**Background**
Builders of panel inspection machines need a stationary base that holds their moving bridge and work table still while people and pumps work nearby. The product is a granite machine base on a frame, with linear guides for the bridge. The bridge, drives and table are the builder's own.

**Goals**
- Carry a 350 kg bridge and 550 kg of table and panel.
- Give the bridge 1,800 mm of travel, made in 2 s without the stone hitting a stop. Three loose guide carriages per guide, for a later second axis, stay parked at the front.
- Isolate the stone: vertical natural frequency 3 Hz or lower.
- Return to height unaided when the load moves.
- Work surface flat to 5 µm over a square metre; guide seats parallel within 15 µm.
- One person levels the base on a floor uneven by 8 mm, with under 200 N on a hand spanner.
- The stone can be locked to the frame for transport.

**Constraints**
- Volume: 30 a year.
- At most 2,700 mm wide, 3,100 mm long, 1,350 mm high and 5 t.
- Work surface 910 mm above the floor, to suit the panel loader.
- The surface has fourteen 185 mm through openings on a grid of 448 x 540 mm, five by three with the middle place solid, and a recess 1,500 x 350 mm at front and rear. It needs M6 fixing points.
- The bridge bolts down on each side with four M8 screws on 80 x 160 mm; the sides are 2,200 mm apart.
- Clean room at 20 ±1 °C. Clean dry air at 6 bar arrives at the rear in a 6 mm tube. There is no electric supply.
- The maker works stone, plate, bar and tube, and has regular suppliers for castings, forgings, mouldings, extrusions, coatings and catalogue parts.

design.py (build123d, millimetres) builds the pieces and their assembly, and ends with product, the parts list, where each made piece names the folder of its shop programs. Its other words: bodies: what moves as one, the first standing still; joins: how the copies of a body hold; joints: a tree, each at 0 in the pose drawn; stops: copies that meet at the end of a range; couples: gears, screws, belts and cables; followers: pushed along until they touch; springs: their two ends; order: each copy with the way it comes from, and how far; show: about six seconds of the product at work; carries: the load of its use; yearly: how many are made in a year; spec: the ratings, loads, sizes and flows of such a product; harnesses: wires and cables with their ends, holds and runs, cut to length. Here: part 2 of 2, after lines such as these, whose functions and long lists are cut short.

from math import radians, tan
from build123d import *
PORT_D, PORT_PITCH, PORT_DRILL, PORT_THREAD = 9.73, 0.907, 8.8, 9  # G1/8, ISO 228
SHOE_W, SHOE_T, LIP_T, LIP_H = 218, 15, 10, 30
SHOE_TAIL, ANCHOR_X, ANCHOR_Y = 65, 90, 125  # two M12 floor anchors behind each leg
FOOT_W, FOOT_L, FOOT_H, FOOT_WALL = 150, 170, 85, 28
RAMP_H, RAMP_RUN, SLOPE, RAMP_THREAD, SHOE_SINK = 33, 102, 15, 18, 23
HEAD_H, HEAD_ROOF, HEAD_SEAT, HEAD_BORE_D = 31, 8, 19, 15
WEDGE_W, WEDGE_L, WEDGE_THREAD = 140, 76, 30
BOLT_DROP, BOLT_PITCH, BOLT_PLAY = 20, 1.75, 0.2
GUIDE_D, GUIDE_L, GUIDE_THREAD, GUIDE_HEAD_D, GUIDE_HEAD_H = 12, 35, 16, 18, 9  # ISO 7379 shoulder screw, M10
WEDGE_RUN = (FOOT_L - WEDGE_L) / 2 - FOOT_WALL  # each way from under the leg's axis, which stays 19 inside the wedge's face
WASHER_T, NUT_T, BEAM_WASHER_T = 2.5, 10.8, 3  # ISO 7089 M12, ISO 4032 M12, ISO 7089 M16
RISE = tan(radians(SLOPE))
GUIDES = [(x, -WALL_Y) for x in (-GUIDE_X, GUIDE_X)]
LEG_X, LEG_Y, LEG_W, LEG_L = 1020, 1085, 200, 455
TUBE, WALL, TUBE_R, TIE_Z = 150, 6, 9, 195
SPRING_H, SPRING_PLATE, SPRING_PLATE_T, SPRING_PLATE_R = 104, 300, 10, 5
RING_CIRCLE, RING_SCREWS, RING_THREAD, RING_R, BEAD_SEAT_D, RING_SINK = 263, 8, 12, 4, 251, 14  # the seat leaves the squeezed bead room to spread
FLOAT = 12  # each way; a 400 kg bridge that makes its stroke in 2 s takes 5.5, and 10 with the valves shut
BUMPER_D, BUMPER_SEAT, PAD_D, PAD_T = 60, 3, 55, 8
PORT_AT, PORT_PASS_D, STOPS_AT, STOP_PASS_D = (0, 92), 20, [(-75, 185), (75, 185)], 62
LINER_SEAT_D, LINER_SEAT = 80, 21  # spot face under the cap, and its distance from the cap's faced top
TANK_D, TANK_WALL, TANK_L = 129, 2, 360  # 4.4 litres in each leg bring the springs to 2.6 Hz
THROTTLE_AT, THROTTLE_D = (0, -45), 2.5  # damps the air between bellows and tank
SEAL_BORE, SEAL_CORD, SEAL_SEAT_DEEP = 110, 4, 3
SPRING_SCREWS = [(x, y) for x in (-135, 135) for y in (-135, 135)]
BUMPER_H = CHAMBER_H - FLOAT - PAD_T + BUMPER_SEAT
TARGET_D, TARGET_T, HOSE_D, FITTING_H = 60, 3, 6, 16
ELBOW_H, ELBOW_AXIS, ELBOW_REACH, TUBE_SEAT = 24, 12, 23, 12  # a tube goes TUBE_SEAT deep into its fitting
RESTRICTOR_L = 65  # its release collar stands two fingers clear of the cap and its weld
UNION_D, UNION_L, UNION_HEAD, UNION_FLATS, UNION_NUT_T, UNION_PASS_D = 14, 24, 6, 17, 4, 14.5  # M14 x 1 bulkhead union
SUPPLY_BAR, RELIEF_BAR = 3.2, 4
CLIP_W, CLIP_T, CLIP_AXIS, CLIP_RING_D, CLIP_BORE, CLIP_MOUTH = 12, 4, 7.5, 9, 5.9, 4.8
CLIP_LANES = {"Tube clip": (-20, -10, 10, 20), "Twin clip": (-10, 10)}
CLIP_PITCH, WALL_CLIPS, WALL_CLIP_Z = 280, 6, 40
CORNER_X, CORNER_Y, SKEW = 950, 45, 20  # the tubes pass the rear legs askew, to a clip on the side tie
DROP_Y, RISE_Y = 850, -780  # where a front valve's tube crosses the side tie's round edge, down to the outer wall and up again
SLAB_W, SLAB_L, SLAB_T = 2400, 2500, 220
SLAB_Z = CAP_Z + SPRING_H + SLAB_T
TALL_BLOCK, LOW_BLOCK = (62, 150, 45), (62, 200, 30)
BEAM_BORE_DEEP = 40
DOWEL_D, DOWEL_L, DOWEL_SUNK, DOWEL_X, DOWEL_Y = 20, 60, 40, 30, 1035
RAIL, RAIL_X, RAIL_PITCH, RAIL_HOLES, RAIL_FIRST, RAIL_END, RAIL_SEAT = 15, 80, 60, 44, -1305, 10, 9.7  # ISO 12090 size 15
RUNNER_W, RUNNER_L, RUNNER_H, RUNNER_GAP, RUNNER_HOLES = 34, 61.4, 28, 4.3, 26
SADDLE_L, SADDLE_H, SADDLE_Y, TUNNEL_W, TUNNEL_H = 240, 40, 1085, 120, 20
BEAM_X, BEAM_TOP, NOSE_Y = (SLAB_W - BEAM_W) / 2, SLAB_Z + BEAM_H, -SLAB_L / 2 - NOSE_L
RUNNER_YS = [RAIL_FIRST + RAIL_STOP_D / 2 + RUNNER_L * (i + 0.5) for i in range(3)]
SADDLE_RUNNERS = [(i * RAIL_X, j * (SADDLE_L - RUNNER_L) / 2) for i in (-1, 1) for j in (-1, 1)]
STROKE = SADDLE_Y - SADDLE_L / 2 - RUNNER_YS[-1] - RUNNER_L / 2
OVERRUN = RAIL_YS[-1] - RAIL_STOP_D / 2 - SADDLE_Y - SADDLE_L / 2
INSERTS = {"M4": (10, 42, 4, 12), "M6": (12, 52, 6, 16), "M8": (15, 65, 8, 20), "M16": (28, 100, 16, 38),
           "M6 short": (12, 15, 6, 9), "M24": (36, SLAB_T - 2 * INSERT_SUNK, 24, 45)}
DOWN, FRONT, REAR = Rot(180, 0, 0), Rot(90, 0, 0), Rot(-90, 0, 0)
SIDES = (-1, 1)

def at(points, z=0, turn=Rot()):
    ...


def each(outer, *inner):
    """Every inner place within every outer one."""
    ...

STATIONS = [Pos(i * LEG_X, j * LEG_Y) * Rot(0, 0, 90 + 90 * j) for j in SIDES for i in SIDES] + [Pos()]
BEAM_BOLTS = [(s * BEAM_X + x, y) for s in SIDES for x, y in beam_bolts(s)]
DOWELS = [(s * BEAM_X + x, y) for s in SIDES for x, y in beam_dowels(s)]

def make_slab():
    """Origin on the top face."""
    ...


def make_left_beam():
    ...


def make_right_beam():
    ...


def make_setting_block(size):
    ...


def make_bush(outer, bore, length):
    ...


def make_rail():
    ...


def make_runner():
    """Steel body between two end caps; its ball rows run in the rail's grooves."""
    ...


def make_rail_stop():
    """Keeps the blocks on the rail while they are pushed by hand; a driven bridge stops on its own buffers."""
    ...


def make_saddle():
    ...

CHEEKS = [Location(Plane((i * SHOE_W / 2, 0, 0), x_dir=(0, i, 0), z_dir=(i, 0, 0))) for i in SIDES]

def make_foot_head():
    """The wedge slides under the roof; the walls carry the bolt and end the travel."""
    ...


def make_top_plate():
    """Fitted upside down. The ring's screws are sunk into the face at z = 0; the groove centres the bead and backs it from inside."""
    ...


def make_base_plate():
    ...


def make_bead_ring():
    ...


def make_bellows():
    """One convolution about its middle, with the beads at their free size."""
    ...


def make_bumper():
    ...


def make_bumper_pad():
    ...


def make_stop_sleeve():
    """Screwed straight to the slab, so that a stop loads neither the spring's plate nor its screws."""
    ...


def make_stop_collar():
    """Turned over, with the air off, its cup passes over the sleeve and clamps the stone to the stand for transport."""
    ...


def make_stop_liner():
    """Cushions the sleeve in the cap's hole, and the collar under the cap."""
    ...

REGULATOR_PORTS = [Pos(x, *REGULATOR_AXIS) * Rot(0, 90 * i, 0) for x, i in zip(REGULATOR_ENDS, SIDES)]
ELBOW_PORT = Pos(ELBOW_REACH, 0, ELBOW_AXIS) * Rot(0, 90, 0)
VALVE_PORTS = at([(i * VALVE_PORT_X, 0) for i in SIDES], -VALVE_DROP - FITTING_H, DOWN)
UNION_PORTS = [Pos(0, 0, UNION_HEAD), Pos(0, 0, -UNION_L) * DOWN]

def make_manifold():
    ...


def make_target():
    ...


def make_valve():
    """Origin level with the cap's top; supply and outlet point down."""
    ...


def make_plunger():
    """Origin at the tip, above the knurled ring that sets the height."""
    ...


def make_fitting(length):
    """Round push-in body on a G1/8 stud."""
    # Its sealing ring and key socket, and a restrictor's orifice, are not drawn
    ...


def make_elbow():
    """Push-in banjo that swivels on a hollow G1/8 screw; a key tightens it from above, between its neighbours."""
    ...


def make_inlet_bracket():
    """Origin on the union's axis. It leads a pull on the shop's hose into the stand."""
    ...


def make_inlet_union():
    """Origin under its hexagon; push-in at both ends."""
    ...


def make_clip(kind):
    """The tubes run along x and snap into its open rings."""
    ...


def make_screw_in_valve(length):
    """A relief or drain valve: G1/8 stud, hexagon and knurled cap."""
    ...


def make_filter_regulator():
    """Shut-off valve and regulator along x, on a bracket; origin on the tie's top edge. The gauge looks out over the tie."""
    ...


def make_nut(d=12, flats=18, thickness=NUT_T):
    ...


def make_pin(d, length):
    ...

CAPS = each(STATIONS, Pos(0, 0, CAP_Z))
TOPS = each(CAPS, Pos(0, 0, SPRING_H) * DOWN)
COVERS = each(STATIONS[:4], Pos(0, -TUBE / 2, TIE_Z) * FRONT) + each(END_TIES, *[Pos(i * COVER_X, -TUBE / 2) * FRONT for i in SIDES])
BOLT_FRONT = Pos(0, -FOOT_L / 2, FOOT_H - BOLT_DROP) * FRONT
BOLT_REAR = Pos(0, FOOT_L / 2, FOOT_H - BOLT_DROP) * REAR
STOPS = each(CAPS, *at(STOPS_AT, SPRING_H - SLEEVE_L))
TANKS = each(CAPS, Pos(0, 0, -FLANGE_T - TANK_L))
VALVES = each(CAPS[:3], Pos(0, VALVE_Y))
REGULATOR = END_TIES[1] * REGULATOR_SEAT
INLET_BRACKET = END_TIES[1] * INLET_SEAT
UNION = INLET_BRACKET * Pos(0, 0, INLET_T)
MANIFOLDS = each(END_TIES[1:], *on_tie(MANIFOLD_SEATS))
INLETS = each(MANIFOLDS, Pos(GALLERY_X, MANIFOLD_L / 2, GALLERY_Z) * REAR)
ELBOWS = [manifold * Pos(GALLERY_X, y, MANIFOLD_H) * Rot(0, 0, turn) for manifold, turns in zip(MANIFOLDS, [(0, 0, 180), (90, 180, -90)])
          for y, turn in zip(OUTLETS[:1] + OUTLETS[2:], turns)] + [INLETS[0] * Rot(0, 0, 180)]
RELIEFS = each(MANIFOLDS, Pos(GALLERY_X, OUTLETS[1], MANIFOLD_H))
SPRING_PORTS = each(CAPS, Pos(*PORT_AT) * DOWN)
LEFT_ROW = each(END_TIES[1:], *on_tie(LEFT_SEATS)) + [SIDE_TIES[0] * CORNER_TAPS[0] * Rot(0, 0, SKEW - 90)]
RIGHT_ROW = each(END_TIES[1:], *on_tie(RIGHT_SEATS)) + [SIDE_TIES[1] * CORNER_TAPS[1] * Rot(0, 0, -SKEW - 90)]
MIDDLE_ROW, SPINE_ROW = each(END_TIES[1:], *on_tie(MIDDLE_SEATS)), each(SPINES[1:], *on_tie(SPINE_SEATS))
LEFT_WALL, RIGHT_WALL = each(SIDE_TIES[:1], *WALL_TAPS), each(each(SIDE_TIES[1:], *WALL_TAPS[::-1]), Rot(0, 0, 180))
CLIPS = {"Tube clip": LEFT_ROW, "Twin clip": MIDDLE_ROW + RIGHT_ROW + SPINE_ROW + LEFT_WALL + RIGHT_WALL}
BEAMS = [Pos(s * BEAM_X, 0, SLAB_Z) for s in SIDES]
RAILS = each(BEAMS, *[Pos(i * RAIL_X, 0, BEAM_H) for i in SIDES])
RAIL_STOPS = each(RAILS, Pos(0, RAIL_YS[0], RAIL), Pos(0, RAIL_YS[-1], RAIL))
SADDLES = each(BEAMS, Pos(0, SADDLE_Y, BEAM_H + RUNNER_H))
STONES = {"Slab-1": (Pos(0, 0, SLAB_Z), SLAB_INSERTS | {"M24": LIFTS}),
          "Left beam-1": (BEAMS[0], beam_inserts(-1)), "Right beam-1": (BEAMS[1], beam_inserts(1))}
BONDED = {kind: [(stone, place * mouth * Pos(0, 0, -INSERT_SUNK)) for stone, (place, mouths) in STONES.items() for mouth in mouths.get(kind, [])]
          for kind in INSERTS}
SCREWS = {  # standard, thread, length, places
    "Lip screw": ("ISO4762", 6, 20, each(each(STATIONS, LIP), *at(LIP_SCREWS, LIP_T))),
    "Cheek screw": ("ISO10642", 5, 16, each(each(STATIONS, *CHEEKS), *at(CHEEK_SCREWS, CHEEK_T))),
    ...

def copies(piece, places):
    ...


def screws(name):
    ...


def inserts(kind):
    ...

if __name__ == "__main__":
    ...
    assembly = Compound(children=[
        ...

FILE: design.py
        *copies(make_foot_head(), each(STATIONS, Pos(0, 0, FOOT_H))),  # Foot head
        *screws("Levelling bolt"),  # Levelling bolt
        *copies(make_bush(24, 13, WASHER_T), each(STATIONS, BOLT_FRONT, BOLT_REAR)),  # Thrust washer
        *copies(make_nut(), each(STATIONS, *[BOLT_REAR * Pos(0, 0, WASHER_T + BOLT_PLAY + z) for z in (0, NUT_T)])),  # Lock nut
        *screws("Lip screw"),  # Lip screw
        *screws("Shoe screw"),  # Shoe screw
        *screws("Cheek screw"),  # Cheek screw
        *screws("Head screw"),  # Head screw
        *copies(make_base_plate(), CAPS),  # Base plate
        *copies(make_top_plate(), TOPS),  # Top plate
        *copies(make_bead_ring(), each(CAPS, Pos(0, 0, SPRING_PLATE_T))),  # Lower bead ring
        *copies(make_bead_ring(), each(TOPS, Pos(0, 0, SPRING_PLATE_T))),  # Upper bead ring
        *copies(make_bellows(), each(CAPS, Pos(0, 0, SPRING_H / 2))),  # Bellows
        *copies(make_bumper(), each(CAPS, Pos(0, 0, SPRING_PLATE_T - BUMPER_SEAT))),  # Bumper
        *copies(make_bumper_pad(), each(CAPS, Pos(0, 0, SPRING_PLATE_T - BUMPER_SEAT + BUMPER_H))),  # Bumper pad
        *copies(make_stop_liner(), each(CAPS, *at(STOPS_AT, -LINER_SEAT))),  # Stop liner
        *copies(make_stop_sleeve(), STOPS),  # Stop sleeve
        *copies(make_stop_collar(), each(STOPS, DOWN)),  # Stop collar
        *screws("Ring screw"),  # Ring screw
        *screws("Spring screw"),  # Spring screw
        *screws("Locating screw"),  # Locating screw
        *screws("Stop screw"),  # Stop screw
        *copies(make_valve(), VALVES),  # Height valve
        *copies(make_plunger(), each(VALVES, Pos(0, 0, SPRING_H - TARGET_T))),  # Valve plunger
        *copies(make_target(), each(VALVES, Pos(0, 0, SPRING_H - TARGET_T))),  # Target
        *copies(make_manifold(), MANIFOLDS),  # Manifold
        REGULATOR * make_filter_regulator(),  # Filter regulator-1
        *copies(make_screw_in_valve(35), RELIEFS),  # Relief valve
        INLETS[1] * make_fitting(FITTING_H),  # Fitting-1
        *copies(make_elbow(), ELBOWS),  # Elbow fitting
        *copies(make_fitting(RESTRICTOR_L), SPRING_PORTS),  # Orifice fitting
        INLET_BRACKET * make_inlet_bracket(),  # Inlet bracket-1
        UNION * make_inlet_union(),  # Inlet union-1
        INLET_BRACKET * DOWN * make_nut(UNION_D, UNION_FLATS, UNION_NUT_T),  # Union nut-1
        *screws("Inlet screw"),  # Inlet screw
        *copies(make_clip("Tube clip"), CLIPS["Tube clip"]),  # Tube clip
        *copies(make_clip("Twin clip"), CLIPS["Twin clip"]),  # Twin clip
        *screws("Clip screw"),  # Clip screw
        *screws("Regulator screw"),  # Regulator screw
        *screws("Valve screw"),  # Valve screw
        *screws("Manifold screw"),  # Manifold screw
        Pos(0, 0, SLAB_Z) * make_slab(),  # Slab-1
        BEAMS[0] * make_left_beam(),  # Left beam-1
        BEAMS[1] * make_right_beam(),  # Right beam-1
        *inserts("M4"),  # Insert M4
        *inserts("M6"),  # Insert M6
        *inserts("M6 short"),  # Insert M6 short
        *inserts("M8"),  # Insert M8
        *inserts("M16"),  # Insert M16
        *inserts("M24"),  # Insert M24
        *copies(make_pin(DOWEL_D, DOWEL_L), at(DOWELS, SLAB_Z - DOWEL_SUNK)),  # Dowel
        *copies(make_bush(30, 17, BEAM_WASHER_T), at(BEAM_BOLTS, BEAM_TOP - BEAM_BORE_DEEP)),  # Beam washer
        *screws("Beam bolt"),  # Beam bolt
        *copies(make_rail(), RAILS),  # Rail
        *copies(make_runner(), each(RAILS, *[Pos(0, y) for y in RUNNER_YS]) + each(SADDLES, *at(SADDLE_RUNNERS, -RUNNER_H))),  # Runner block
        *copies(make_rail_stop(), RAIL_STOPS),  # Rail stop
        *copies(make_saddle(), SADDLES),  # Saddle
        *screws("Rail screw"),  # Rail screw
        *screws("Rail stop screw"),  # Rail stop screw
        *screws("Saddle screw"),  # Saddle screw
        Pos(183, -798, SLAB_Z) * make_setting_block(TALL_BLOCK),  # Tall setting block-1
        Pos(248, -795, SLAB_Z) * make_setting_block(LOW_BLOCK),  # Low setting block-1
    ])


# ---- How it holds, moves and goes together

UP, BELOW = [0, 0, 1], [0, 0, -1]


def names(piece, count, batch=0):
    """The names of one batch of so many copies."""
    return [f"{piece}-{batch * count + i + 1}" for i in range(count)]


def kit(batch, counts):
    return [name for piece, count in counts.items() for name in names(piece, count, batch)]


def point(place, *offset):
    return [round(v, 3) for v in (place * Pos(*offset)).position]


def way(place, *direction):
    return point(Rot(*place.orientation), *direction)


def put(what, source=UP, travel=60):
    return {"put": what, "from": source, "travel": travel}


def put_along_axes(placed, travel):
    """One step for each direction that the copies' axes have."""
    ways = {}
    for name, place in placed:
        ways.setdefault(tuple(way(place, 0, 0, 1)), []).append(name)
    return [put(what, list(source), travel) for source, what in ways.items()]


def drive(screw, count=None, batch=0):
    _, _, length, places = SCREWS[screw]
    count = count or len(places)
    return put_along_axes(zip(names(screw, count, batch), places[batch * count:]), length + 5)


def put_on_ties(piece, places):
    """What stands under a cap comes in along the side tie."""
    placed = dict(zip(names(piece, len(places)), places))
    covered = {name: placed.pop(name) for name in list(placed) if abs(point(placed[name])[1]) == CORNER_X}
    return put_along_axes(placed.items(), 20) + [{"put": [name], "path": [[0, 0, 20], [0, -point(place)[1] / 2, 0]]} for name, place in covered.items()]


def bonded(stone):
    return [(f"Insert {kind}-{i + 1}", place) for kind in INSERTS for i, (host, place) in enumerate(BONDED[kind]) if host == stone]


def slide(name, on, place, axis, limits, **more):
    return {"name": name, "type": "slide", "on": on, "moves": name, "at": point(place), "axis": axis, "range": limits, **more}


def port(copy, mouth):
    """A tube ends on the stop inside its push-in fitting."""
    return {"on": copy, "by": "fitting", "at": point(mouth, 0, 0, -TUBE_SEAT), "out": way(mouth, 0, 0, 1)}


def clipped(row, lane, kind="Twin clip"):
    """One lane of a row of clips."""
    return [{"by": f"{kind}-{CLIPS[kind].index(clip) + 1}", "at": point(clip, 0, CLIP_LANES[kind][lane], CLIP_AXIS), "along": way(clip, 1, 0, 0)}
            for clip in row]


def air_line(mark, name, start, clips, end, stretches):
    """One tube from fitting to fitting. A stretch is the length to the next hold, or that and a point that the tube is led through."""
    colour = "blue" if mark.startswith("A") else "black"
    holds, run = {f"clip {n}": clip for n, clip in enumerate(clips, 1)}, ["start"]
    for stretch, hold in zip(stretches, [*holds, "end"]):
        run += [*stretch, hold] if isinstance(stretch, tuple) else [stretch, hold]
    return {"name": f"{mark} {name}", "after": "Inlet screw-2", "holds": holds, "runs": [run],
            "ends": {key: fitting | {"keyed": f"marker sleeve {mark}"} for key, fitting in (("start", start), ("end", end))},
            "cables": [{"kind": f"{colour} PU hose 6x4", "d": HOSE_D, "from": "start", "to": "end"}]}


def between_plates(batch):
    """A spring's corner screws come in sideways between its plates."""
    corners = names("Spring screw", 20, batch)
    return [{"put": corners[k:k + 2], "path": [way(plate, 0, 0, 30), way(plate, SPRING_SCREWS[k % 4][0], 0, 0)]}
            for i, plate in enumerate(TOPS if batch else CAPS) for k in (4 * i, 4 * i + 2)]


POSTS = names("Leg", 4) + ["Centre post-1"]
ENDS = ["End tie-1", "Rear end tie-1"]
TIE_ENDS = {ENDS[0]: POSTS[:2], ENDS[1]: POSTS[2:4], "Side tie-1": POSTS[0:4:2], "Side tie-2": POSTS[1:4:2],
            **{f"Spine-{n}": [end, POSTS[4]] for n, end in enumerate(ENDS, 1)}, **{f"Cross tie-{n}": [f"Side tie-{n}", POSTS[4]] for n in (1, 2)}}
bodies = {
    "stand": POSTS,
    "float": list(STONES) + [name for stone in STONES for name, _ in bonded(stone)] + kit(1, {"Ring screw": 40, "Spring screw": 20}) + kit(0, {
        "Top plate": 5, "Upper bead ring": 5, "Stop sleeve": 10, "Stop collar": 10, "Stop screw": 10, "Target": 3, "Dowel": 4, "Beam washer": 14,
        "Beam bolt": 14, "Rail": 4, "Rail screw": 4 * (RAIL_HOLES - 2), "Rail stop": 8, "Rail stop screw": 8,
        "Tall setting block": 1, "Low setting block": 1})}
joins = [[tie, end, "weld"] for tie, ends in TIE_ENDS.items() for end in ends]  # MAG welds, their beads not drawn
joins += [[name, stone, "glue"] for stone in STONES for name, _ in bonded(stone)]
joins += [[name, "Slab-1", "glue"] for name in kit(0, {"Target": 3, "Dowel": 4})]
joins += [[f"{size} setting block-1", "Slab-1", "rests"] for size in ("Tall", "Low")]
# The stone also tilts, and sways until the stop sleeves meet their liners; only its lift is a joint
joints = [slide("float", "stand", TOPS[4], UP, [-FLOAT, FLOAT], holds_by="load")]
stops = [{"joint": "float", "at": -FLOAT, "between": ["Top plate-1", "Bumper pad-1"]},
         {"joint": "float", "at": FLOAT, "between": ["Stop collar-1", "Stop liner-1"]}]
couples, followers, tank_steps, foot_steps, spring_steps = [], [], [], [], []

for i, station in enumerate(STATIONS):
    n, out, inboard = i + 1, way(station, 0, -1, 0), way(station, 0, 1, 0)
    washers, nuts, cheeks, guides, liners = (names(piece, 2, i) for piece in ("Thrust washer", "Lock nut", "Cheek", "Guide screw", "Stop liner"))
    thread = [f"Wedge-{n}", f"Levelling bolt-{n}"]
    bodies |= {f"wedge {n}": thread[:1], f"bolt {n}": thread[1:] + nuts,
               f"shoe {n}": kit(i, {"Shoe": 1, "Shoe lip": 1, "Ramp": 1, "Lip screw": 2, "Shoe screw": 2, "Cheek screw": 4}) + cheeks}
    joins += [[f"Cap-{n}", POSTS[i], "weld"], [f"Foot plate-{n}", POSTS[i], "weld"], [f"Shoe lip-{n}", f"Shoe-{n}", "weld"]]
    joins += [[f"Tank tube-{n}", f"Tank {end}-{n}", "weld"] for end in ("flange", "bottom")]  # TIG, leak tested on the bench
    joins += [[f"Bumper-{n}", f"{piece}-{n}", "glue"] for piece in ("Base plate", "Bumper pad")] + [[liner, f"Cap-{n}", "glue"] for liner in liners]
    # The setting holds because the loaded thread locks itself; it is a running thread, not a tight pair
    joints += [{"name": f"bolt {n}", "type": "hinge", "on": "stand", "moves": f"bolt {n}", "at": point(station * BOLT_FRONT), "axis": inboard,
                "range": [-WEDGE_RUN * 360 / BOLT_PITCH, WEDGE_RUN * 360 / BOLT_PITCH], "holds_by": thread},
               slide(f"wedge {n}", "stand", station * BOLT_FRONT, inboard, [-WEDGE_RUN, WEDGE_RUN]),
               slide(f"shoe {n}", "stand", station * Pos(*GUIDES[0], SHOE_T + RAMP_H), BELOW, [-WEDGE_RUN * RISE, WEDGE_RUN * RISE])]
    stops += [{"joint": f"wedge {n}", "at": end, "between": [f"Wedge-{n}", f"Foot head-{n}"]} for end in (-WEDGE_RUN, WEDGE_RUN)]
    couples += [{"follows": f"wedge {n}", "drive": f"bolt {n}", "ratio": -BOLT_PITCH / 360, "between": thread}]
    # The machine's weight keeps wedge and ramp together, lowering as well as lifting
    followers += [{"joint": f"shoe {n}", "between": [f"Ramp-{n}", f"Wedge-{n}"], "pushed": True}]
    tank_steps += [{"group": f"tank {n}", "steps": [put([f"{piece}-{n}"], BELOW) for piece in ("Tank flange", "Tank tube", "Tank bottom", "Drain valve")]},
                   put([f"@tank {n}"], UP, 420)]
    foot_steps += [{"group": f"head {n}", "steps": [
        put([f"Foot head-{n}"]), put([f"Wedge-{n}"], BELOW), put(washers[:1], out), *drive("Levelling bolt", 1, i),
        *[put([name], inboard) for name in washers[1:] + nuts]]}, put([f"@head {n}"], BELOW), *drive("Head screw", 4, i)]
    foot_steps += [put([f"Ramp-{n}"], BELOW), put(guides, BELOW), {"group": f"shoe {n}", "steps": [
        put([f"Shoe-{n}"]), put([f"Shoe lip-{n}"], out), *put_along_axes(zip(cheeks, each([station], *CHEEKS)), 20), *drive("Cheek screw", 4, i)]},
        put([f"@shoe {n}"], BELOW, 110), *drive("Lip screw", 2, i), *drive("Shoe screw", 2, i)]
    spring_steps += [{"group": f"spring {n}", "steps": [
        put([f"Bellows-{n}"]), put([f"Lower bead ring-{n}"], BELOW), put([f"Upper bead ring-{n}"]), put([f"Base plate-{n}"], BELOW),
        *drive("Ring screw", RING_SCREWS, i), put([f"Bumper-{n}"], UP, 100), put([f"Bumper pad-{n}"]), put([f"Top plate-{n}"]),
        *drive("Ring screw", RING_SCREWS, i + 5), put([f"Orifice fitting-{n}"], BELOW)]}, put([f"@spring {n}"])]

for n, valve in enumerate(VALVES, 1):
    bodies[f"plunger {n}"] = [f"Valve plunger-{n}"]
    joints += [slide(f"plunger {n}", "stand", valve, UP, [-FLOAT, FLOAT])]
    followers += [{"joint": f"plunger {n}", "between": [f"Valve plunger-{n}", f"Target-{n}"], "toward": 1}]

for i, rail in enumerate(RAILS):  # a front block runs back once those behind it have gone
    row = [f"Rail stop-{2 * i + 1}", *names("Runner block", 3, i), f"Runner block-{2 * i + 13}"]
    runners = [f"runner {3 * i + k}" for k in (1, 2, 3)]
    for k, runner in enumerate(runners):
        bodies[runner] = [row[k + 1]]
        joints += [slide(runner, "float", rail * Pos(0, RUNNER_YS[k], RAIL), [0, 1, 0], [0, STROKE], after=dict.fromkeys(runners[k + 1:], STROKE))]
        stops += [{"joint": runner, "at": 0, "between": [row[k + 1], row[k]]}, {"joint": runner, "at": STROKE, "between": row[k + 1:k + 3]}]

for i, place in enumerate(SADDLES):
    saddle, blocks = f"saddle {i + 1}", names("Runner block", 4, i + 3)
    bodies[saddle] = kit(i, {"Saddle": 1, "Saddle screw": 16}) + blocks
    joints += [slide(saddle, "float", place, [0, -1, 0], [-OVERRUN, STROKE])]
    stops += [{"joint": saddle, "at": -OVERRUN, "between": [blocks[1], f"Rail stop-{4 * i + 2}"]},
              {"joint": saddle, "at": STROKE, "between": [blocks[0], f"Runner block-{6 * i + 3}"]}]

# All tubes stay on the stand, so none moves or carries vibration to the stone. P is supply air, A is air behind a height valve.
SUPPLIES, DELIVERIES = ([port(f"Height valve-{n}", valve * mouth) for n, valve in enumerate(VALVES, 1)] for mouth in VALVE_PORTS)
FEEDS = [port(f"Orifice fitting-{n}", place * Pos(0, 0, RESTRICTOR_L)) for n, place in enumerate(SPRING_PORTS, 1)]
BRANCHES = [port(f"Elbow fitting-{n}", elbow * ELBOW_PORT) for n, elbow in enumerate(ELBOWS, 1)]
FILTER_IN, FILTER_OUT = (port("Filter regulator-1", REGULATOR * mouth) for mouth in REGULATOR_PORTS)
LEFT_LANES = [clipped(LEFT_ROW, lane, "Tube clip") for lane in range(4)]
ALONG_WALL = [CLIP_PITCH] * (WALL_CLIPS - 1)
DROPS, RISES = ([[i * (LEG_X + TUBE / 2 + HOSE_D), y, TIE_Z + TUBE / 2 + HOSE_D] for i in SIDES] for y in (DROP_Y, RISE_Y))
harnesses = [
    air_line("P0", "inlet to regulator", port("Inlet union-1", UNION * UNION_PORTS[1]), [], FILTER_IN, [222]),
    air_line("P1", "regulator to manifold", FILTER_OUT, [], BRANCHES[6], [227]),
    air_line("P2", "front left valve", BRANCHES[0], clipped(MIDDLE_ROW, 1) + LEFT_LANES[3] + clipped(LEFT_WALL, 1), SUPPLIES[0],
             [299, 321, 270, 259, 261, (312, DROPS[0]), *ALONG_WALL, (408, RISES[0])]),
    air_line("P3", "front right valve", BRANCHES[2], clipped(RIGHT_ROW[2:] + RIGHT_WALL, 0), SUPPLIES[1],
             [301, 261, (318, DROPS[1]), *ALONG_WALL, (413, RISES[1])]),
    air_line("P4", "rear valve", BRANCHES[1], clipped(MIDDLE_ROW, 0) + LEFT_LANES[2], SUPPLIES[2], [298, 320, 270, 262, 261, 348]),
    air_line("A1", "front left spring", DELIVERIES[0], [], FEEDS[0], [295]),
    air_line("A2", "front right spring", DELIVERIES[1], [], FEEDS[1], [295]),
    air_line("A3", "rear left spring", BRANCHES[3], LEFT_LANES[0], FEEDS[2], [159, 270, 273, 261, 318]),
    air_line("A4", "rear right spring", BRANCHES[5], clipped(RIGHT_ROW, 1), FEEDS[3], [236, 250, 254, 261, 318]),
    air_line("A5", "centre spring", BRANCHES[4], clipped(SPINE_ROW, 0), FEEDS[4], [300, CLIP_PITCH, CLIP_PITCH, 358]),
    air_line("A6", "spring manifold from rear valve", port("Fitting-1", INLETS[1] * Pos(0, 0, FITTING_H)), LEFT_LANES[1], DELIVERIES[2],
             [148, 270, 269, 261, 360])]

STEEL, ALUMINIUM, STAINLESS = "mild steel S235", "aluminium 6061-T6", "stainless steel 303"
GUIDE, VALVE = "profile rail guide size 15, black chromed", "height control valve, 3/3 way, sprung plunger, 6 bar"
MADE = [("granite", "#36383c granite", ["Slab", "Left beam", "Right beam", "Tall setting block", "Low setting block"]),
        (STEEL, "#222326 paint", ["Leg", "Centre post", "End tie", "Rear end tie", "Side tie", "Spine", "Cross tie", "Cap", "Foot plate", "Cover",
                                  "Shoe", "Shoe lip", "Base plate", "Top plate", "Inlet bracket"]),
        (STEEL, "zinc steel", ["Stop sleeve", "Stop collar"]),
        ("rubber PU", "black rubber", ["Bumper pad", "Stop liner"]),  # 90 Shore A
        (STEEL, "#d9a514 paint", ["Cheek", "Prop"]),
        ("cast iron", "cast iron", ["Ramp", "Foot head"]),
        (ALUMINIUM, "aluminium", ["Bumper", "Manifold"]),
        (ALUMINIUM, "#1e1f22 anodised", ["Saddle"]),
        (STAINLESS, "stainless steel", ["Rail stop", *[f"Insert {kind}" for kind in INSERTS]]),
        ("stainless steel 304", "stainless steel", ["Tank flange", "Tank tube", "Tank bottom", "Target"])]
SCREW_FINISH = dict.fromkeys(["Levelling bolt", "Locating screw", "Beam bolt", "Rail screw", "Saddle screw"], "blackened steel")

product = {
    "name": "Granite gantry base on an air-sprung stand",
    "yearly": 30,
    "pieces": {
        **{name: {"folder": name.lower().replace(" ", "_"), "material": material, "finish": finish} for material, finish, group in MADE for name in group},
        **{name: {"bought": f"{standard} M{d}x{length}", "finish": SCREW_FINISH.get(name, "zinc steel")} for name, (standard, d, length, _) in SCREWS.items()},
        "Wedge": {"folder": "wedge", "material": "cast iron", "finish": "cast iron", "threads": [
            {"male": False, "d": 12, "pitch": BOLT_PITCH, "from": [0, 0, HEAD_ROOF - BOLT_DROP], "to": [0, WEDGE_THREAD, HEAD_ROOF - BOLT_DROP]}]},
        "Lower bead ring": {"folder": "bead_ring", "material": ALUMINIUM, "finish": "aluminium"},
        "Upper bead ring": {"folder": "bead_ring", "material": ALUMINIUM, "finish": "#1e1f22 anodised"},
        "Thrust washer": {"bought": "ISO7089 M12", "finish": "blackened steel"},
        "Tank seal": {"bought": f"ORING {SEAL_BORE}x{SEAL_CORD}", "material": "rubber NBR"},
        **{kind: {"bought": f"snap-in clip strip for {len(lanes)} tubes of 6 mm, screw-on", "material": "PA6", "finish": "black plastic", "grams": len(lanes)}
           for kind, lanes in CLIP_LANES.items()},
        "Inlet union": {"bought": "push-in bulkhead union for 6 mm tube, M14 x 1, 10 bar", "material": "brass CW617N", "finish": "nickel", "grams": 30,
                        "threads": [{"male": True, "d": UNION_D, "pitch": 1, "from": [0, 0, 0], "to": [0, 0, -UNION_L]}]},
        "Union nut": {"bought": "bulkhead nut M14 x 1", "material": "brass CW617N", "finish": "nickel", "grams": 3,
                      "threads": [{"male": False, "d": UNION_D, "pitch": 1, "from": [0, 0, 0], "to": [0, 0, UNION_NUT_T]}]},
        "Lock nut": {"bought": "ISO4032 M12"},
        "Beam washer": {"bought": "ISO7089 M16", "finish": "blackened steel"},
        "Guide screw": {"bought": f"shoulder screw ISO 7379, {GUIDE_D} x {GUIDE_L}, class 12.9", "material": "alloy steel 42CrMo4", "finish": "blackened steel", "grams": 55,
                        "threads": [{"male": True, "d": 10, "pitch": 1.5, "from": [0, 0, 0], "to": [0, 0, -GUIDE_THREAD]}]},
        "Dowel": {"bought": f"ISO2338 {DOWEL_D}x{DOWEL_L}"},
        "Rail": {"bought": GUIDE, "material": "bearing steel 100Cr6", "finish": "blackened steel", "grams": 3700},
        "Runner block": {"bought": GUIDE, "material": "bearing steel 100Cr6", "finish": "blackened steel", "grams": 180, "threads": [
            {"male": False, "d": 4, "pitch": 0.7, "from": point(p, 0, 0, RUNNER_H), "to": point(p, 0, 0, RUNNER_H - 6)} for p in GridLocations(RUNNER_HOLES, RUNNER_HOLES, 2, 2)]},
        "Bellows": {"bought": "air spring bellows, single convolution, cord-reinforced, flanged beads, 300 mm, 6 bar", "material": "rubber NR", "finish": "black rubber", "grams": 900},
        "Height valve": {"bought": VALVE, "material": ALUMINIUM, "finish": "aluminium", "grams": 320},
        "Valve plunger": {"bought": VALVE, "material": STAINLESS, "finish": "stainless steel", "grams": 60},
        **{name: {"bought": sold_as, "material": "brass CW617N", "finish": "nickel", "grams": grams,
                  "threads": [{"male": True, "d": PORT_D, "pitch": PORT_PITCH, "from": [0, 0, 0], "to": [0, 0, -stud]}]}
           for name, sold_as, grams, stud in [("Fitting", "push-in fitting G1/8 to 6 mm tube", 12, 7),
                                              ("Elbow fitting", "push-in banjo elbow G1/8 to 6 mm tube, swivelling, hexagon socket", 25, 7),
                                              ("Orifice fitting", "push-in restrictor G1/8 to 6 mm tube, orifice 1.5 mm, with extension", 55, 7),
                                              ("Relief valve", f"safety relief valve G1/8, set to {RELIEF_BAR} bar", 30, 6),
                                              ("Drain valve", "knurled drain valve G1/8", 20, 6)]},
        "Filter regulator": {"bought": "air filter regulator 5 um with gauge, lockable shut-off and exhaust valve and bracket, 10 bar, for 6 mm tube",
                             "material": ALUMINIUM, "finish": "aluminium", "grams": 450}},
    "bodies": bodies, "joins": joins, "joints": joints, "stops": stops, "couples": couples, "followers": followers, "harnesses": harnesses,
    # What springs is the air in bellows and tank, not the rubber
    "springs": [{"copy": f"Bellows-{n}", "from": ["stand", point(cap, 0, 0, SPRING_PLATE_T)], "to": ["float", point(cap, 0, 0, SPRING_H - SPRING_PLATE_T)]}
                for n, cap in enumerate(CAPS, 1)],

    # The stand is relieved, machined and painted between its last weld and its feet
    "order": [
        put(POSTS[4:]), put(names("Spine", 2), UP, 500), put(names("Cross tie", 2), UP, 500), put(ENDS + names("Side tie", 2), UP, 500),
        put(POSTS[:4], UP, 500), put(names("Cap", 5)), put(names("Foot plate", 5), BELOW), *foot_steps, put(names("Stop liner", 10), BELOW),
        *drive("Locating screw"), *tank_steps, put(names("Tank seal", 5)), *spring_steps, *between_plates(0),
        *[put(kit(i, {"Height valve": 1, "Valve plunger": 1}), way(valve, 0, 1, 0)) for i, valve in enumerate(VALVES)], *drive("Valve screw"),
        put(names("Manifold", 2)), *drive("Manifold screw"), put(names("Relief valve", 2)),
        *put_along_axes(zip(names("Elbow fitting", 7) + ["Fitting-1"], ELBOWS + INLETS[1:]), 20), put(["Filter regulator-1"]), *drive("Regulator screw"),
        *[step for kind, places in CLIPS.items() for step in put_on_ties(kind, places)],
        *[step for screw in ("Clip screw", "Blanking screw") for step in put_on_ties(screw, SCREWS[screw][-1])],
        {"group": "inlet", "steps": [put(["Inlet bracket-1"]), put(["Inlet union-1"], [0, 1, 0]), put(["Union nut-1"], [0, -1, 0])]},
        put(["@inlet"], [0, 1, 0]), *drive("Inlet screw"),  # the tubes go in here, while the stand is open from above
        *put_along_axes(zip(names("Cover", 8), COVERS), 20), *drive("Cover screw"),
        put(names("Prop", 4)), *drive("Prop screw"),
        *[step for stone in STONES for step in (
            {"group": stone[:-2], "steps": [put([stone]), *put_along_axes(bonded(stone), SLAB_T + 10),
                                            *[put(names("Target", 3), BELOW), put(names("Dowel", 4))] * (stone == "Slab-1")]},
            put([f"@{stone[:-2]}"], UP, 300))],
        *between_plates(1), put(names("Stop sleeve", 10), BELOW, 160), put(names("Stop collar", 10), BELOW),
        *[{"put": [screw], "path": [[0, 0, -220], way(station, 2 * x, 0, 0)]}  # each from its own side, clear of the tubes between them
          for i, station in enumerate(STATIONS) for screw, (x, _) in zip(names("Stop screw", 2, i), STOPS_AT)],
        put(names("Beam washer", 14), UP, 70), *drive("Beam bolt"),
        put(names("Rail", 4)), *drive("Rail screw"),
        *[put(names("Runner block", 12)[k::3], [0, -1, 0], 220) for k in (2, 1, 0)],
        *[put(names("Runner block", 20)[k::2], [0, 1, 0], 340) for k in (12, 13)],
        put(names("Rail stop", 8)), *drive("Rail stop screw"), put(names("Saddle", 2)), *drive("Saddle screw"),
        put(["Tall setting block-1", "Low setting block-1"])],
    "show": [{"move": {"float": -FLOAT}, "seconds": 0.6}, {"move": {"float": 0}, "seconds": 0.8},
             {"move": {"saddle 1": STROKE - 50, "saddle 2": STROKE - 50}, "seconds": 2},
             {"move": {"saddle 1": 0, "saddle 2": 0, **{f"runner {n}": STROKE / 2 for n in range(1, 13)}}, "seconds": 2},
             {"move": {f"runner {n}": 0 for n in range(1, 13)}, "seconds": 1}],
    "carries": [{"on": ["Slab-1"], "newtons": 6000}, {"on": names("Saddle", 2), "newtons": 4000}],
    "spec": {
        "size": [SLAB_W, -2 * NOSE_Y, BEAM_TOP + RUNNER_H + SADDLE_H], "grams": 4396000, "bar": SUPPLY_BAR, "range_c": [19, 21],
        "mates": [["Insert M6-1", "M6"], ["Insert M8-21", "M8"], ["Insert M24-1", "M24"], ["Saddle-1", "M8"], ["Runner block-1", "M4"],
                  ["Manifold-1", "G1/8"], ["Inlet union-1", "push-in 6"], ["Shoe-1", f"holes {2 * ANCHOR_X}"]],
        "work": [{"drive": "bolt 1", "by": "hand", "out": "shoe 1", "travel": 10, "newtons": 12000}],  # the hand works a spanner, at 22 N m or less
        "loads": [{"in": "Manifold-1", "bar": 6}, {"in": "Tank tube-1", "bar": 6}],
        "flows": [{"of": "air", "bar": SUPPLY_BAR, "in": point(UNION * UNION_PORTS[0], 0, 0, -2), "out": point(ELBOWS[2] * ELBOW_PORT, 0, 0, -2)},
                  {"of": "air", "bar": SUPPLY_BAR, "in": point(SPRING_PORTS[0], 0, 0, RESTRICTOR_L - 2), "out": point(TANKS[0], *THROTTLE_AT, TANK_L - 10)}]},
}
